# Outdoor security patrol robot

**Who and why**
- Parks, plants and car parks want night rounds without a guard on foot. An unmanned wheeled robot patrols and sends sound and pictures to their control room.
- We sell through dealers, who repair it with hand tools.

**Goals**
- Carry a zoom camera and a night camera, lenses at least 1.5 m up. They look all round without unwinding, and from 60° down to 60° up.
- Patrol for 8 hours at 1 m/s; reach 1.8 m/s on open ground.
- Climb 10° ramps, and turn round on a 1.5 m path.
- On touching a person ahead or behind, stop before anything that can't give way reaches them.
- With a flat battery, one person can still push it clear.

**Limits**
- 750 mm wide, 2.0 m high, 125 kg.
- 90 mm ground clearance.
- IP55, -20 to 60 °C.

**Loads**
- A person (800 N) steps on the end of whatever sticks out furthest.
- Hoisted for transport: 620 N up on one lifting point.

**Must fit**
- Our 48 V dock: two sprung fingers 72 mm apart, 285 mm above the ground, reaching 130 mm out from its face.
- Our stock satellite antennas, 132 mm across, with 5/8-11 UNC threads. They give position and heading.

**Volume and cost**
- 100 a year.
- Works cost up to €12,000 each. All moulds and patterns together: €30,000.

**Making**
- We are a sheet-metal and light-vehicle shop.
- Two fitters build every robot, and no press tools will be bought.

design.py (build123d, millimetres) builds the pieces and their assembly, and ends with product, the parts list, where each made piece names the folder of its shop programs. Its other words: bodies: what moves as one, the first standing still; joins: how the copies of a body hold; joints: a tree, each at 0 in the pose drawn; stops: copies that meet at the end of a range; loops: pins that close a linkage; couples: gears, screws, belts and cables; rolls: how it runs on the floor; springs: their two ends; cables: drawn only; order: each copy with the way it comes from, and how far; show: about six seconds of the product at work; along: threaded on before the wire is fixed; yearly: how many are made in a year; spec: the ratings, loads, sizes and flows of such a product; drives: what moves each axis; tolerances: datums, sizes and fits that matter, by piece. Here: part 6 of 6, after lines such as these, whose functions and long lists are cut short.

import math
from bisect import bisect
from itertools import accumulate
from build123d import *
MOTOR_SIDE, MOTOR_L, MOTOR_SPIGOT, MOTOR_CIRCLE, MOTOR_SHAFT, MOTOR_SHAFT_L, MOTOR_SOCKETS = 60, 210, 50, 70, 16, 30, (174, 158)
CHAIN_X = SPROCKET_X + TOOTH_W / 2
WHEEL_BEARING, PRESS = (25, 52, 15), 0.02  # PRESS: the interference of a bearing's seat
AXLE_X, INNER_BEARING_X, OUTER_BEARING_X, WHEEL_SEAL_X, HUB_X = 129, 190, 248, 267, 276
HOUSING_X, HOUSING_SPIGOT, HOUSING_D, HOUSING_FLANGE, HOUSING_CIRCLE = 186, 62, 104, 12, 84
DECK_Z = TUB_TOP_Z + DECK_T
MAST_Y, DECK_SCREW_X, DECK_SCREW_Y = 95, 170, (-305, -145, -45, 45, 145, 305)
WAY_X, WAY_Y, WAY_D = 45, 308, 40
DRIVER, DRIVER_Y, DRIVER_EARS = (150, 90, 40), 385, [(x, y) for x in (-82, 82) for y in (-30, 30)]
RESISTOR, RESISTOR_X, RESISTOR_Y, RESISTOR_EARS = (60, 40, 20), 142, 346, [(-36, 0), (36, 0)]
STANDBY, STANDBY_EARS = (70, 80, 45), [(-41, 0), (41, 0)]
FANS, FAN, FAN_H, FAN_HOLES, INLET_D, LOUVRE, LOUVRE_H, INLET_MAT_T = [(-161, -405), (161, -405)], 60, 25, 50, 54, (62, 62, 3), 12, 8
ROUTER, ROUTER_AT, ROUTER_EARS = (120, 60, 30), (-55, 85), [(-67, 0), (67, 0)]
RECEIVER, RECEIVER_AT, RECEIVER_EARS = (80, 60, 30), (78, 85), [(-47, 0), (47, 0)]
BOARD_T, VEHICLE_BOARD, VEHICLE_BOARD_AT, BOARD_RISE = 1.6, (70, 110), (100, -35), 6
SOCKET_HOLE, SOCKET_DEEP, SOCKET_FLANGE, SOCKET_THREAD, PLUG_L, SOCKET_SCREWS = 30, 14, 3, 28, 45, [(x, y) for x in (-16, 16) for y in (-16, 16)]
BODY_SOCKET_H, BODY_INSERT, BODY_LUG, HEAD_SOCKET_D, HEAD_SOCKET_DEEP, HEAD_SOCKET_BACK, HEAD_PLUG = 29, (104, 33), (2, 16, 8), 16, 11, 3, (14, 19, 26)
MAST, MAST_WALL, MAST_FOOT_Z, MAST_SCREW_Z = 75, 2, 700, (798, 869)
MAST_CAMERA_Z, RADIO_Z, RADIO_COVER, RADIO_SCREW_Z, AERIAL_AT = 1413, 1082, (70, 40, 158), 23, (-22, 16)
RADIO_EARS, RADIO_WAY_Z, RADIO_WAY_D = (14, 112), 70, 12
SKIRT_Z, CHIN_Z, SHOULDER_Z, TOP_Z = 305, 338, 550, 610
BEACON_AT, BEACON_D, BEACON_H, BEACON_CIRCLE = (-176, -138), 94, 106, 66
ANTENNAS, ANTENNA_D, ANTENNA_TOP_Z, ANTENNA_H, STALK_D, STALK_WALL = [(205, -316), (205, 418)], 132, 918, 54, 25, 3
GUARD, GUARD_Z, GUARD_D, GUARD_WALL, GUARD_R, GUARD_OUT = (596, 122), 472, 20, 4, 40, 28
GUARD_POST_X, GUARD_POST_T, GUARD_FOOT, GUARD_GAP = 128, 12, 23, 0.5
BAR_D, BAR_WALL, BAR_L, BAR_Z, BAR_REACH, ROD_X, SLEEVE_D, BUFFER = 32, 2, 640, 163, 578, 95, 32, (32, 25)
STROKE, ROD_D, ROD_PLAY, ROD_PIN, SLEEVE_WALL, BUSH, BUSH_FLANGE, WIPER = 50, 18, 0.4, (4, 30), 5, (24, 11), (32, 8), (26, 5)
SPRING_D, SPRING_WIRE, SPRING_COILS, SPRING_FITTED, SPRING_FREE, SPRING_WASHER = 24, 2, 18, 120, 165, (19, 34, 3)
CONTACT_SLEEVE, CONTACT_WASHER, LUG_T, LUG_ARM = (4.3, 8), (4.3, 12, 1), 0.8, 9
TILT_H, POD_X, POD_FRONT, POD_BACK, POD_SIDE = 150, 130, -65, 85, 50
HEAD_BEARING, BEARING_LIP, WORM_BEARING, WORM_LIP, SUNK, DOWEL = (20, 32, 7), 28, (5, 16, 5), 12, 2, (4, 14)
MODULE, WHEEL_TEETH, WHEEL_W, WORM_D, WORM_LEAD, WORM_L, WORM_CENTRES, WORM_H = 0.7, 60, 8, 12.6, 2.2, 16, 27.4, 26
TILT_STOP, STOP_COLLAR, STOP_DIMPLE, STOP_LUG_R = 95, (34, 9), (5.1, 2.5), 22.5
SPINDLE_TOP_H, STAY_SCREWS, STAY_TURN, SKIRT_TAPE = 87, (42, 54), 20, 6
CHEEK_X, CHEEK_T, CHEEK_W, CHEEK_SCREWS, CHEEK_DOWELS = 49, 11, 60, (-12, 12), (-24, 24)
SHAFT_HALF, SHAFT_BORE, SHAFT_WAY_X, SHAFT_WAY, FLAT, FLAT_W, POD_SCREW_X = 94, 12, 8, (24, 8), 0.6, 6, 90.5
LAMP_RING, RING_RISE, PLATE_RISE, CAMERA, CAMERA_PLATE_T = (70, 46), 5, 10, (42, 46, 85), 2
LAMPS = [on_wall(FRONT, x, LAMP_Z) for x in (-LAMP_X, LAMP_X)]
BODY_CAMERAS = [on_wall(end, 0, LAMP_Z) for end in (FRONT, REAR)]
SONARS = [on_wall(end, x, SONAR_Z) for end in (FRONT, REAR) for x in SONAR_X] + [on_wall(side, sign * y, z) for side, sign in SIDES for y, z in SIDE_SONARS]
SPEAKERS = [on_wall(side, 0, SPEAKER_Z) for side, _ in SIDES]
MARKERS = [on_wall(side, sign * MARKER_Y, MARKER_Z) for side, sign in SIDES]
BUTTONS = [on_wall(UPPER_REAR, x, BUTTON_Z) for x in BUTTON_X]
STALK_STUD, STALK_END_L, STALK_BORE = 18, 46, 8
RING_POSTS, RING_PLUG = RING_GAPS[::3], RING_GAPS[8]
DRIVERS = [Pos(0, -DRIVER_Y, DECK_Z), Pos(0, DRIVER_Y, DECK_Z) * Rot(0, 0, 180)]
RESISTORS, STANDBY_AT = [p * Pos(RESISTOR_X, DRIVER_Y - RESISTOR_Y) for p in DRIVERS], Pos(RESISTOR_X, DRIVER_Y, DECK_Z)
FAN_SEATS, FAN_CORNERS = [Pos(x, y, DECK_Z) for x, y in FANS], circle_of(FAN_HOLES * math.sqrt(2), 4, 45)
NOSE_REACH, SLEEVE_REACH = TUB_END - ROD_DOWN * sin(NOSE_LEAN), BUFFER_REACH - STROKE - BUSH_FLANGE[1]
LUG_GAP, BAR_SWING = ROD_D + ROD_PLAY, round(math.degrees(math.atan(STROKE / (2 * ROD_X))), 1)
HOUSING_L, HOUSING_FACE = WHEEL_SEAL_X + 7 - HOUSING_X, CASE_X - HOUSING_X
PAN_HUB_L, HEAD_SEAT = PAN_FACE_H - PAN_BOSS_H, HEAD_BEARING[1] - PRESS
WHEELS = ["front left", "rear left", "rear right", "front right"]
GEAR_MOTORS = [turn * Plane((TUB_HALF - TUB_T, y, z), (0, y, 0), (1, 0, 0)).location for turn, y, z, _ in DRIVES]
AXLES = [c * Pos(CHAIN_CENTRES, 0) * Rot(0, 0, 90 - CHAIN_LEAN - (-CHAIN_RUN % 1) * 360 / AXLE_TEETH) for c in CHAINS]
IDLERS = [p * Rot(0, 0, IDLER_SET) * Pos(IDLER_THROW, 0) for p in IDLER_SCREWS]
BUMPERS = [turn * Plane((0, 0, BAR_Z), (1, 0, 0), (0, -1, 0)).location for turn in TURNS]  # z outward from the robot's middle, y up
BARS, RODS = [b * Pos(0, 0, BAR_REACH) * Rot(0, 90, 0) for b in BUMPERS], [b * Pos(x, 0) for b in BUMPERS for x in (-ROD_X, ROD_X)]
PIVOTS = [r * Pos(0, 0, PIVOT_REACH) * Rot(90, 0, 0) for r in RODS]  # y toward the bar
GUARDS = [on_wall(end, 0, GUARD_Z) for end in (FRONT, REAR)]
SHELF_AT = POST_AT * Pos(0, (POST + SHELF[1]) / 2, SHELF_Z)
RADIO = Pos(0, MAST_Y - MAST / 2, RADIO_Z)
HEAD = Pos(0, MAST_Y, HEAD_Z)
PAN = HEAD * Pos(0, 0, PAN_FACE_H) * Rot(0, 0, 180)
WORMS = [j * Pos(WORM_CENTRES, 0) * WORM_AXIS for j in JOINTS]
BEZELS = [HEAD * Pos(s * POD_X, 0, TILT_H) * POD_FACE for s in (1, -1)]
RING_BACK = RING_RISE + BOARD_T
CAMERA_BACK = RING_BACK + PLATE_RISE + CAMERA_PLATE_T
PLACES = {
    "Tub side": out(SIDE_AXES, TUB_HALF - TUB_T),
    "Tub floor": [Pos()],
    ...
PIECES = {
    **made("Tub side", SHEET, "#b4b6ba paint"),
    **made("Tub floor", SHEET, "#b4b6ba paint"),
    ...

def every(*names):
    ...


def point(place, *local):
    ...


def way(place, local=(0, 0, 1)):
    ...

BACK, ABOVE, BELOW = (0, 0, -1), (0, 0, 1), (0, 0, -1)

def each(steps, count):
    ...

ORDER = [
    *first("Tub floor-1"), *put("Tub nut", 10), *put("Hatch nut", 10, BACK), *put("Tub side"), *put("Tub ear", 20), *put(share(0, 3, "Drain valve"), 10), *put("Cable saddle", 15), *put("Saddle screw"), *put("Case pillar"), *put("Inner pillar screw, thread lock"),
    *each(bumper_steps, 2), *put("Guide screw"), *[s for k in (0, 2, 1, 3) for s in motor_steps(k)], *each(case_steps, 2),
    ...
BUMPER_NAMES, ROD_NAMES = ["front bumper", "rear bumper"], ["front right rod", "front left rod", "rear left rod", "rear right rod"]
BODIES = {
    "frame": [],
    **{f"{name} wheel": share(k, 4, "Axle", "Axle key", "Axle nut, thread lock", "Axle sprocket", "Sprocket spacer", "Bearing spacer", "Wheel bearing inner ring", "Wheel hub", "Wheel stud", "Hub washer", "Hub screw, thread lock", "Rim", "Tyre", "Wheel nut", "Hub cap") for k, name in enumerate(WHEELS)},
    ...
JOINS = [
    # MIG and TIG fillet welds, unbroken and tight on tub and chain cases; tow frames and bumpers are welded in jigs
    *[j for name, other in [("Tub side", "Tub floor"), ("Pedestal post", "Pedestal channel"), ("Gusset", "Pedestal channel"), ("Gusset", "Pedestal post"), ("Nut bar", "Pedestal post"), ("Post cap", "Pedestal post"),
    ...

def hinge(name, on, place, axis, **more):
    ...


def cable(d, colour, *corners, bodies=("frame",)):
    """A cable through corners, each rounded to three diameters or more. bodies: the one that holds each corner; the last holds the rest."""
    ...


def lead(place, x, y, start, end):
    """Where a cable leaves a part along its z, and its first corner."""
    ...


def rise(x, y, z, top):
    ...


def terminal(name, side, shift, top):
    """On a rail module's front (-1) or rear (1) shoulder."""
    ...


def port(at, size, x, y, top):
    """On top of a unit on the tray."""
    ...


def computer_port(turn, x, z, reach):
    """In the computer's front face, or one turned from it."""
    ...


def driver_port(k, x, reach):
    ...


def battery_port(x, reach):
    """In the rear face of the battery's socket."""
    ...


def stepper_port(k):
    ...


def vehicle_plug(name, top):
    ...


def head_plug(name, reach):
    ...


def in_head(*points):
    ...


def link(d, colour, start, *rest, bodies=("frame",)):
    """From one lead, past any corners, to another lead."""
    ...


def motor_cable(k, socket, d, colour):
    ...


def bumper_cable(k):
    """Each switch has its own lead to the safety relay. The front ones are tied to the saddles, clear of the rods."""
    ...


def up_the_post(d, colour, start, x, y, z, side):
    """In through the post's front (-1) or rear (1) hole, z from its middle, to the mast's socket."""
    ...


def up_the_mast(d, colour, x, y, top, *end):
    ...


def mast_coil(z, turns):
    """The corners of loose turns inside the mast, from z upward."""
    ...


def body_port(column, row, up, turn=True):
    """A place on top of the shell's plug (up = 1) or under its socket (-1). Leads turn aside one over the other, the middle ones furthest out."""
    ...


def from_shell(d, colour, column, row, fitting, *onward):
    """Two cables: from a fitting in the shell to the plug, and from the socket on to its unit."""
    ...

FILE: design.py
def camera_cables(k):
    """The camera's cable hangs in a loop under the tilt shaft and runs out through its bore; the camera switches its own lamp ring."""
    s, back = 1 - 2 * k, POD_FRONT + CAMERA_BACK + CAMERA[2]
    x, pod = SHAFT_WAY_X + 4 * s, s * POD_X
    loop = in_head((x, 0, TILT_H - 32), (x, 0, TILT_H + 1), (s * (SHAFT_HALF + 10), 0, TILT_H + 1), (s * (SHAFT_HALF + 10), back + 20, TILT_H + 1))
    return [link(3, "black", head_plug(("left camera", "right camera")[k], 10), *loop, in_head((pod, back, TILT_H + 1), (pod, back + 20, TILT_H + 1)), bodies=("pan", "pan", "tilt")),
            link(2.5, "red", lead(BEZELS[k], RING_PLUG[0], -10, POD_FRONT - back, POD_FRONT - back - 12), lead(BEZELS[k], *RING_PLUG, -RING_BACK, POD_FRONT - back - 12), bodies=("tilt",))]

# Supply and signals
# 48 V, 63 A: battery (50 Ah, with its protection) > blind-mate socket > breaker > distribution block > contactor > two dual drivers, 20 A peak a motor, 55 A in all. 10 mm2 to the contactor, 6 mm2 to the drivers.
#   The key switch wakes the pack through its enable input; at off, the pack's own switch cuts every rail.
#   The pack's management board is the last node on CAN: it reports charge, temperature and a coming cut-off, and the computer turns home at 15%.
#   The charging contacts go to the pack's charge input, which is dead until the computer, once docked, asks for it on CAN. Under 5 C the dock's current first goes to the pack's heating foil.
#   Each wheel motor has a power cable (3 x 1.5 mm2, and a pair for its brake) and an encoder cable. Each driver has a brake resistor, which takes what a full or cold pack refuses.
# 24 V, 10 A, from its converter through its fuse block: computer 1.5 A, amplifier 1.5 A and safety relay with contactor and brakes 2 A (4 A fuses); head's electronics 0.8 A and head's motors 0.9 A (2 A fuses, one slip ring way each).
#   The head board has a stepper driver and a home input for each of pan and tilt, and makes 12 V for the two cameras and their lamp rings.
#   Each kind of lead has its own plug there: motors JST XH 4; home switches PH 3, night camera PH 4, zoom camera PH 6, slip ring PH 12.
#   The zoom camera's Ethernet goes through the slip ring to the router, the night camera's video pair to the computer's third video input.
# 12 V, 10 A, from its converter by 1.5 mm2 to its fuse block: receiver and its antennas 0.3 A (1 A fuse); router 1.2 A (2 A fuse), which feeds the radio and the mast camera over Ethernet; vehicle board 3 A (5 A fuse).
#   The vehicle board switches headlamps, markers, beacon and fans, reads the twelve ultrasonic sensors on RS-485, and joins computer, drivers and head on CAN.
#   The computer feeds and records the two body cameras.
# Run time: the rails take 125 W and 54 W, or 199 W before the converters, and rolling at 1 m/s 36 W. 90% of the pack's 2400 Wh give these 235 W for 9.2 hours.
# Heat: two fans blow about 24 m3/h in through filters under the deck; it leaves through the roof's openings and the vents. With the walls, this holds the bay's 80 W to 6 K over the air outside. Its units are bought for -20 to 70 C.
# Emergency stop: either button opens both channels of the safety relay, which cuts the contactor, the drivers' torque, the brakes' supply and the head's motor supply. The key resets it; cameras and radio stay live.
# Protective stop: the relay feeds and tests the four bumper switches. One that opens cuts the torque and sets the brakes; a second later the relay lets the robot creep away from that bumper only, and clears when the bar is free.
# Speed: 2.1 m/s only on open ground. With anything within 2 m of the ultrasonic sensors at its ends the robot creeps at 0.2 m/s, and then stops in 15 mm (60 ms, 0.6 g) once a switch opens: 19 to 23 after the touch, of the 33 to the front guard.
# Turns: the ultrasonic sensors in the sides stop a turn while anything is inside its circle of 1.35 m. They don't slow the robot, which would otherwise creep along every wall.
# Brake release: with the drives cut, the button beside the key feeds the four brakes from the standby battery for as long as it is held, so a dead robot can be pushed, or towed by a tow bar.
# Cables are drawn by their shortest way: service loops, ties and small plugs are left out
CABLES = [
    # 48 V
    link(10, "orange", battery_port(-25, 200), (-WAY_X, 230, 298), *rise(-WAY_X, WAY_Y - 9, 298, 470), terminal("Breaker", 1, 8, 470)),
    *[link(5, colour, lead(lug, LUG_ARM, 0, 14, 40), (s * 10, 300, 326), battery_port(30 + 5 * s, 200)) for lug, s, colour in zip(PLACES["Contact lug"], (1, -1), ("red", "black"))],
    link(10, "orange", terminal("Breaker", -1, 10, 430), terminal("Terminal block", -1, -15, 430)),
    link(10, "orange", terminal("Terminal block", 1, 14, 440), terminal("Contactor", 1, -13, 440)),
    link(9, "orange", terminal("Contactor", -1, 12, 456), *rise(-68, 310, 456, 364), driver_port(1, 68, 0)[:1]),
    link(9, "orange", terminal("Contactor", -1, -12, 436), (-72, 130, 436), (-140, 40, 388), (-140, -290, 380), driver_port(0, -68, 32)),
    *[motor_cable(k, socket, d, colour) for k in range(4) for socket, d, colour in zip(MOTOR_SOCKETS, (8, 5), ("orange", "green"))],
    *[link(5, "orange", rise(*point(d, 70, 0, DRIVER[2]), 400), rise(*point(r, -28, 0, RESISTOR[2]), 400)) for d, r in zip(DRIVERS, RESISTORS)],
    link(5, "red", terminal("Terminal block", 1, 0, 484), terminal("Converter 24 V", 1, -10, 484)),
    link(5, "red", terminal("Converter 24 V", 1, 8, 464), terminal("Converter 12 V", 1, 0, 464)),
    # 24 V and 12 V
    link(5, "red", terminal("Converter 24 V", -1, 0, 476), (-100, 222, 476), (20, 222, 476), terminal("Fuse block 24 V", -1, -11, 476)),
    link(4.5, "red", terminal("Fuse block 24 V", -1, 3, 412), (66, 60, 412), (56, 10, 402), computer_port(180, -70, 402, 24)),
    link(4, "red", terminal("Fuse block 24 V", 1, 12, 404), (90, 310, 404), (153, 310, 404), terminal("Amplifier", 1, -8, 404)),
    link(4, "red", terminal("Fuse block 24 V", -1, 11, 472), (100, 208, 472), terminal("Safety relay", -1, -4, 472)),
    up_the_post(3.5, "red", [*terminal("Fuse block 24 V", -1, -4, 418), (40, 178, 418)], 8, 8, -7, 1),
    link(6, "red", terminal("Converter 12 V", -1, 0, 464), (-40, 250, 464), (40, 262, 425), terminal("Fuse block 12 V", 1, 0, 425)),
    link(5, "red", terminal("Fuse block 12 V", -1, 6, 404), (94, 40, 404), (116, -10, 396), vehicle_plug("supply", 390)),
    link(3.5, "red", terminal("Fuse block 12 V", -1, 0, 402), (88, 30, 402), port(RECEIVER_AT, RECEIVER, -12, 22, 402)),
    link(3.5, "red", terminal("Fuse block 12 V", -1, -6, 402), (82, 50, 402), (60, 4, 394), (-100, 4, 402), port(ROUTER_AT, ROUTER, -45, 20, 402)),
    link(3, "black", vehicle_plug("fans", 416), lead(FAN_SEATS[1], -17, 27, FAN_H, 416 - DECK_Z)),
    link(3, "black", lead(FAN_SEATS[1], -27, -17, FAN_H, 52), lead(FAN_SEATS[0], 27, -17, FAN_H, 52)),
    # Stop circuit: bumpers, contactor, drivers with their brakes, head's motors, a report to the computer, and the standby battery
    *[bumper_cable(k) for k in range(4)],
    link(3.5, "yellow", terminal("Safety relay", -1, -18, 490), (-20, 196, 490), terminal("Contactor", -1, 0, 490)),
    link(5, "yellow", terminal("Safety relay", 1, 2, 484), (100, 312, 484), (68, 312, 364), driver_port(1, -68, 0)[:1]),
    link(5, "yellow", terminal("Safety relay", -1, 8, 478), (140, 150, 478), (162, 100, 400), (162, -262, 400), (68, -290, 380), driver_port(0, 68, 24)),
    up_the_post(3.5, "yellow", [*terminal("Safety relay", -1, -11, 466), *rise(84, 192, 466, 426), (-7, 186, 426)], -7, 9, -7, 1),
    link(3.5, "grey", terminal("Safety relay", -1, 2, 486), (126, 150, 486), (126, 20, 420), computer_port(90, 45, 406, 50)),
    link(4, "red", terminal("Safety relay", 1, 12, 466), rise(RESISTOR_X, DRIVER_Y - 25, DECK_Z + STANDBY[2], 466)),
    # The switches on the upper housing: one lead to the shell's plug, and from its socket to the relay and to the pack's enable input
    link(5, "yellow", lead(BUTTONS[2], 0, 0, -47, -70), (0, 260, 650), (0, 215, 604), body_port(0, 1, 1)),
    *[link(4, "yellow", lead(BUTTONS[a], 6 * s, 0, -47, -62), lead(BUTTONS[b], -6 * s, 0, -47, -62)) for a, b, s in ((2, 0, -1), (2, 3, 1), (3, 1, 1))],
    link(4, "yellow", body_port(0, 1, -1), (70, 246, 438), (76, 284, 480), terminal("Safety relay", 1, -5, 480)),
    link(3.5, "white", rise(*point(SHELF_AT, 7, 14, -SOCKET_DEEP), 446), (50, 230, 446), *rise(WAY_X, WAY_Y - 12, 446, 305), (WAY_X, 200, 305), battery_port(44, 150)),
    # CAN
    link(3.5, "purple", vehicle_plug("computer", 385), [computer_port(90, 20, 385, 0)[0]]),
    link(3.5, "purple", vehicle_plug("drivers", 385), (55, -180, 385), (55, -240, 385), driver_port(0, 14, 35)),
    link(3.5, "purple", driver_port(0, 0, 20), (0, -262, 386), (-178, -246, 398), (-178, 240, 388), (-170, 328, 390), (0, 328, 390), driver_port(1, 0, 12)),
    up_the_post(3.5, "purple", vehicle_plug("head", 425), 9, -2, 2, -1),
    link(3.5, "purple", driver_port(1, 10, 37), *rise(10 - WAY_X, WAY_Y - 5, DECK_Z + 24, 312), (-10, 230, 312), battery_port(-10, 200)),
    # Ethernet and video; up the mast go the head's harness and the leads of radio and mast camera
    link(4.5, "blue", port(ROUTER_AT, ROUTER, -45, -10, 402), [computer_port(180, 60, 402, 0)[0]]),
    up_the_post(5, "blue", port(ROUTER_AT, ROUTER, 35, 20, 420), 0, 10, -10, -1),
    up_the_post(5, "blue", port(ROUTER_AT, ROUTER, 20, 20, 450), 0, -10, 9, -1),
    up_the_post(4.5, "blue", port(ROUTER_AT, ROUTER, 5, 20, 436), -8, 2, 0, -1),
    up_the_post(4, "black", [*computer_port(180, -45, 402, 30), (3, -40, 440)], 0, 0, 0, -1),
    up_the_mast(8, "grey", 0, 4, 1170, *mast_coil(1250, 2), *lead(PLACES["Head plug"][0], 0, 0, HEAD_PLUG[2], HEAD_PLUG[2] + 20)[::-1]),
    up_the_mast(5, "blue", 0, -10, RADIO_Z + RADIO_WAY_Z, point(RADIO, 0, -6, RADIO_WAY_Z)),
    up_the_mast(4.5, "blue", -8, -2, MAST_CAMERA_Z, (-8, MAST_Y - MAST / 2 + 18, MAST_CAMERA_Z)),
    link(3.5, "grey", port(RECEIVER_AT, RECEIVER, -12, -20, 402), computer_port(90, 55, 402, 21)),
    link(3.5, "grey", computer_port(90, 30, 398, 140), (185, 170, 404), (185, 250, 412), terminal("Amplifier", 1, 8, 412)),
    # Through the shell's plug: cameras, antennas, speakers, lamps, beacon and ultrasonic sensors
    *from_shell(4.5, "black", -1, -1, [*lead(BODY_CAMERAS[0], 0, 0, -35, -80), (-120, -100, 560)], (-150, 20, 426), (-150, -270, 410), computer_port(0, -60, 398, 40)),
    *from_shell(4.5, "black", -1, 1, [*lead(BODY_CAMERAS[1], 0, 0, -35, -70), (-130, 330, 540)], (-165, 20, 426), computer_port(270, -45, 402, 40)),
    *[c for (x, y), row in zip(ANTENNAS, (-1, 1)) for c in from_shell(5, "black", 1, row, rise(x, y, ANTENNA_TOP_Z - ANTENNA_H + STALK_STUD + 2, 550), port(RECEIVER_AT, RECEIVER, 26 + 6 * row, 10, 420))],
    *from_shell(4, "black", 3, 1, lead(SPEAKERS[0], 0, 0, -40, -90), (169, 170, 440), terminal("Amplifier", -1, 8, 440)),
    *from_shell(4, "black", -3, 1, lead(SPEAKERS[1], 0, 0, -40, -90), (-100, 30, 466), (150, 30, 466), terminal("Amplifier", -1, -6, 430)),
    *[c for lamp, s, name in zip(LAMPS, (-1, 1), ("right lamps", "left lamps")) for c in from_shell(4.5, "black", 2 * s, -1, lead(lamp, 0, 0, -42, -80), vehicle_plug(name, 432))],
    *from_shell(4, "black", -3, -1, rise(*BEACON_AT, TOP_Z, 570), (-90, 0, 452), vehicle_plug("beacon", 440)),
    *from_shell(3.5, "grey", 3, -1, [*lead(SONARS[2], 4, 0, -22, -58), (170, -300, 520)], vehicle_plug("front sensors", 424)),
    *from_shell(3.5, "grey", 2, 1, [*lead(SONARS[3], -4, 0, -22, -50), (170, 330, 520)], vehicle_plug("rear sensors", 412)),
    *[link(3, "black", lead(marker, 0, 0, -12, -35), lead(lamp, s * 10, 10, -42, -85)) for marker, lamp, s in zip(MARKERS, LAMPS[::-1], (1, -1))],
    *[link(3.5, "grey", lead(SONARS[k], 4, 0, -22, -66), lead(SONARS[k + 1], -4, 0, -22, -66)) for k in (0, 1, 3, 4)],
    # The sensors in the sides share the leads of those at the ends; the middle ones are reached over the front arches
    *[link(3.5, "grey", lead(SONARS[a], 0, 5, -22, -40), lead(SONARS[b], 0, -4, -22, -47)) for a, b in ((2, 6), (3, 8), (0, 9), (5, 11))],
    *[link(3.5, "grey", lead(SONARS[k], 0, 4, -22, -47), (s * 245, -55, 470), lead(SONARS[k + 1], 0, 0, -22, -47)) for k, s in ((6, 1), (9, -1))],
    # Head
    cable(5, "grey", *in_head((0, 0, HEAD_SOCKET_BACK), (0, 0, SPINDLE_TOP_H - 18))),
    link(4, "grey", in_head((0, 0, SPINDLE_TOP_H + 10.1)), head_plug("slip ring", CHEEK_X - BOARD_RISE - BOARD_T), bodies=("pan",)),
    link(3, "white", stepper_port(0), head_plug("pan motor", 22), bodies=("pan",)),
    link(3, "white", stepper_port(1), head_plug("tilt motor", 16), bodies=("pan",)),
    link(2, "grey", lead(PLACES["Home switch"][0] * Rot(90, 0, 0), 0, 3.5, 4.5, 18), *in_head((22, 46, 118)), head_plug("pan home", 12), bodies=("pan",)),
    link(2, "grey", lead(PLACES["Home switch"][1] * Rot(90, 0, 0), 0, 3.5, 4.5, 18), *in_head((-10, -42, 150)), head_plug("tilt home", 16), bodies=("pan",)),
    *each(camera_cables, 2),
]

product = {
    "name": "Outdoor security patrol robot",
    "yearly": 100,
    "pieces": PIECES,
    "bodies": BODIES,
    "joins": JOINS,
    "joints": [
        *[hinge(f"{name} wheel", "frame", AXLES[k] * Pos(0, 0, OUTER_BEARING_X), (1, 0, 0)) for k, name in enumerate(WHEELS)],
        *[hinge(f"{name} motor", "frame", GEAR_MOTORS[k], (1, 0, 0)) for k, name in enumerate(WHEELS)],
        *[hinge(f"{name} idler", "frame", IDLERS[k] * Pos(0, 0, CHAIN_X), (1, 0, 0)) for k, name in enumerate(WHEELS)],
        *[{"name": name, "type": "slide", "on": "frame", "moves": name, "at": point(RODS[k], 0, 0, SLEEVE_REACH), "axis": way(RODS[k], BACK), "range": [0, STROKE]} for k, name in enumerate(ROD_NAMES)],
        *[hinge(name, ROD_NAMES[2 * k], PIVOTS[2 * k], (0, 0, 1), range=[-BAR_SWING, BAR_SWING]) for k, name in enumerate(BUMPER_NAMES)],
        hinge("pan", "frame", PAN, (0, 0, 1)),
        hinge("tilt", "pan", HEAD * Pos(0, 0, TILT_H), (-1, 0, 0), range=[-TILT_STOP, TILT_STOP]),  # counted from the home switch; the controller keeps within 90
        *[hinge(name, "pan", WORMS[k], way(WORMS[k])) for k, name in enumerate(("pan worm", "tilt worm"))],
    ],
    "loops": [{"between": [name, ROD_NAMES[2 * k + 1]], "type": "slot", "at": point(PIVOTS[2 * k + 1]), "axis": [0, 0, 1], "along": way(BUMPERS[k], (1, 0, 0))} for k, name in enumerate(BUMPER_NAMES)],
    "stops": [
        *[{"joint": name, "at": at, "between": [f"{piece}-{k + 1}", other]} for k, name in enumerate(ROD_NAMES) for at, piece, other in ((0, "Rod flag", f"Rod guide-{k + 1}"), (STROKE, "Bumper buffer", f"Rod bush-{2 * k + 1}"))],
        *[{"joint": "tilt", "at": at, "between": ["Stop collar screw-1", lug]} for at, lug in zip((TILT_STOP, -TILT_STOP), every("Tilt stop screw"))],
    ],
    "couples": [
        *[{"follows": f"{name} motor", "drive": f"{name} wheel", "between": [f"Motor sprocket-{k + 1}", f"Axle sprocket-{k + 1}"], "belt": f"Chain-{k + 1}"} for k, name in enumerate(WHEELS)],
        *[{"follows": f"{name} idler", "drive": f"{name} wheel", "between": [f"Idler bearing outer ring-{k + 1}", f"Axle sprocket-{k + 1}"], "belt": f"Chain-{k + 1}", "crossed": True} for k, name in enumerate(WHEELS)],
        {"follows": "pan worm", "drive": "pan", "ratio": -WHEEL_TEETH, "between": ["Worm-1", "Worm wheel-1"]},
        {"follows": "tilt worm", "drive": "tilt", "ratio": -WHEEL_TEETH, "between": ["Worm-2", "Worm wheel-2"]},
    ],
    "springs": [{"copy": f"Bumper spring-{k + 1}", "from": ["frame", point(seat)], "to": [ROD_NAMES[k], point(seat, 0, 0, SPRING_FITTED)]} for k, seat in enumerate(PLACES["Bumper spring"])],
    # Wheels: 18 N m x 2 by the chain, less 3%; the drivers' 20 A give 1.8 times that. A turn on the spot on dry paving takes 29 to 36
    # Head: 0.22 N m running x 60 x 0.23 for the worm, which locks itself, and 0.28 x 60 x 0.26 at peak. The cameras ask 0.3 N m
    "drives": [
        *[{"joint": f"{name} wheel", "by": [f"Gear motor-{k + 1}", f"Gear motor shaft-{k + 1}"], "rated": 35, "peak": 63, "speed": 600, "brake": True} for k, name in enumerate(WHEELS)],
        *[{"joint": name, "by": [f"Stepper-{k + 1}", f"Stepper shaft-{k + 1}"], "rated": 3, "peak": 4.3, "speed": speed} for k, (name, speed) in enumerate((("pan", 60), ("tilt", 30)))],
    ],
    "rolls": {"along": [0, -1, 0], "wheels": [[f"{name} wheel", f"Tyre-{k + 1}"] for k, name in enumerate(WHEELS)]},
    # Bearing seats are held closer than the general sizes
    "tolerances": {
        "Bearing housing": {"general": "ISO 2768-mK", "datums": [[HOUSING_D / 2 - 3, 0, HOUSING_FACE], [HOUSING_SPIGOT / 2, 0, HOUSING_FACE / 2]], "features": [{"at": [0, 0, HOUSING_L / 2], "d": WHEEL_BEARING[1], "size": "H7", "position": 0.05, "ra": 1.6}]},
        "Axle": {"general": "ISO 2768-mK", "features": [{"at": [WHEEL_BEARING[0] / 2, 0, x + WHEEL_BEARING[2] / 2 - AXLE_X], "size": [-0.008, 0.001], "ra": 0.8} for x in (INNER_BEARING_X, OUTER_BEARING_X)]},
        "Pan hub": {"general": "ISO 2768-mK", "features": [{"at": [0, 0, PAN_HUB_L / 2], "d": HEAD_SEAT, "size": "JS7", "ra": 1.6}]},
        "Cheek": {"general": "ISO 2768-mK", "features": [{"at": [0, 0, -SUNK], "d": HEAD_SEAT, "size": "JS7", "position": 0.05, "ra": 1.6}]},
    },
    "cables": CABLES,
    "order": ORDER,
    "show": [{"move": {"roll": 700}, "seconds": 1.5}, {"move": {"pan": -70, "tilt": -25}, "seconds": 1.2}, {"light": True, "move": {"pan": 70, "tilt": 65}, "seconds": 1.8},
             {"move": {"roll": 1500, "pan": 360, "tilt": 0}, "seconds": 3}],
    # IP 55: welds, tape or sealant shut chain cases, hatch, lid, deck and head, and wipers the rods; tub, hatch and cases drain through valves, and what passes a vent runs off outside the coaming
    # Loads: a person on a bumper's end, and half the robot on one leg of its sling
    "spec": {"grams": 110000, "size": [660, 1190, 1710], "volts": 48, "watts": 235, "run_hours": 8, "ip": 55, "use": "vehicle, outdoor", "celsius": [-20, 60],
             "loads": [{"on": "Bumper bar-1", "newtons": 800, "way": [0, 0, -1], "at": point(BUMPERS[0], BAR_L / 2 - 20, BAR_D / 2, BAR_REACH)},
                       {"on": "Guard hoop-1", "newtons": 620, "way": [0, 0, 1], "at": point(GUARDS[0], GUARD_POST_X + GUARD_D, (GUARD[1] - GUARD_D) / 2, GUARD_OUT)}]},
}
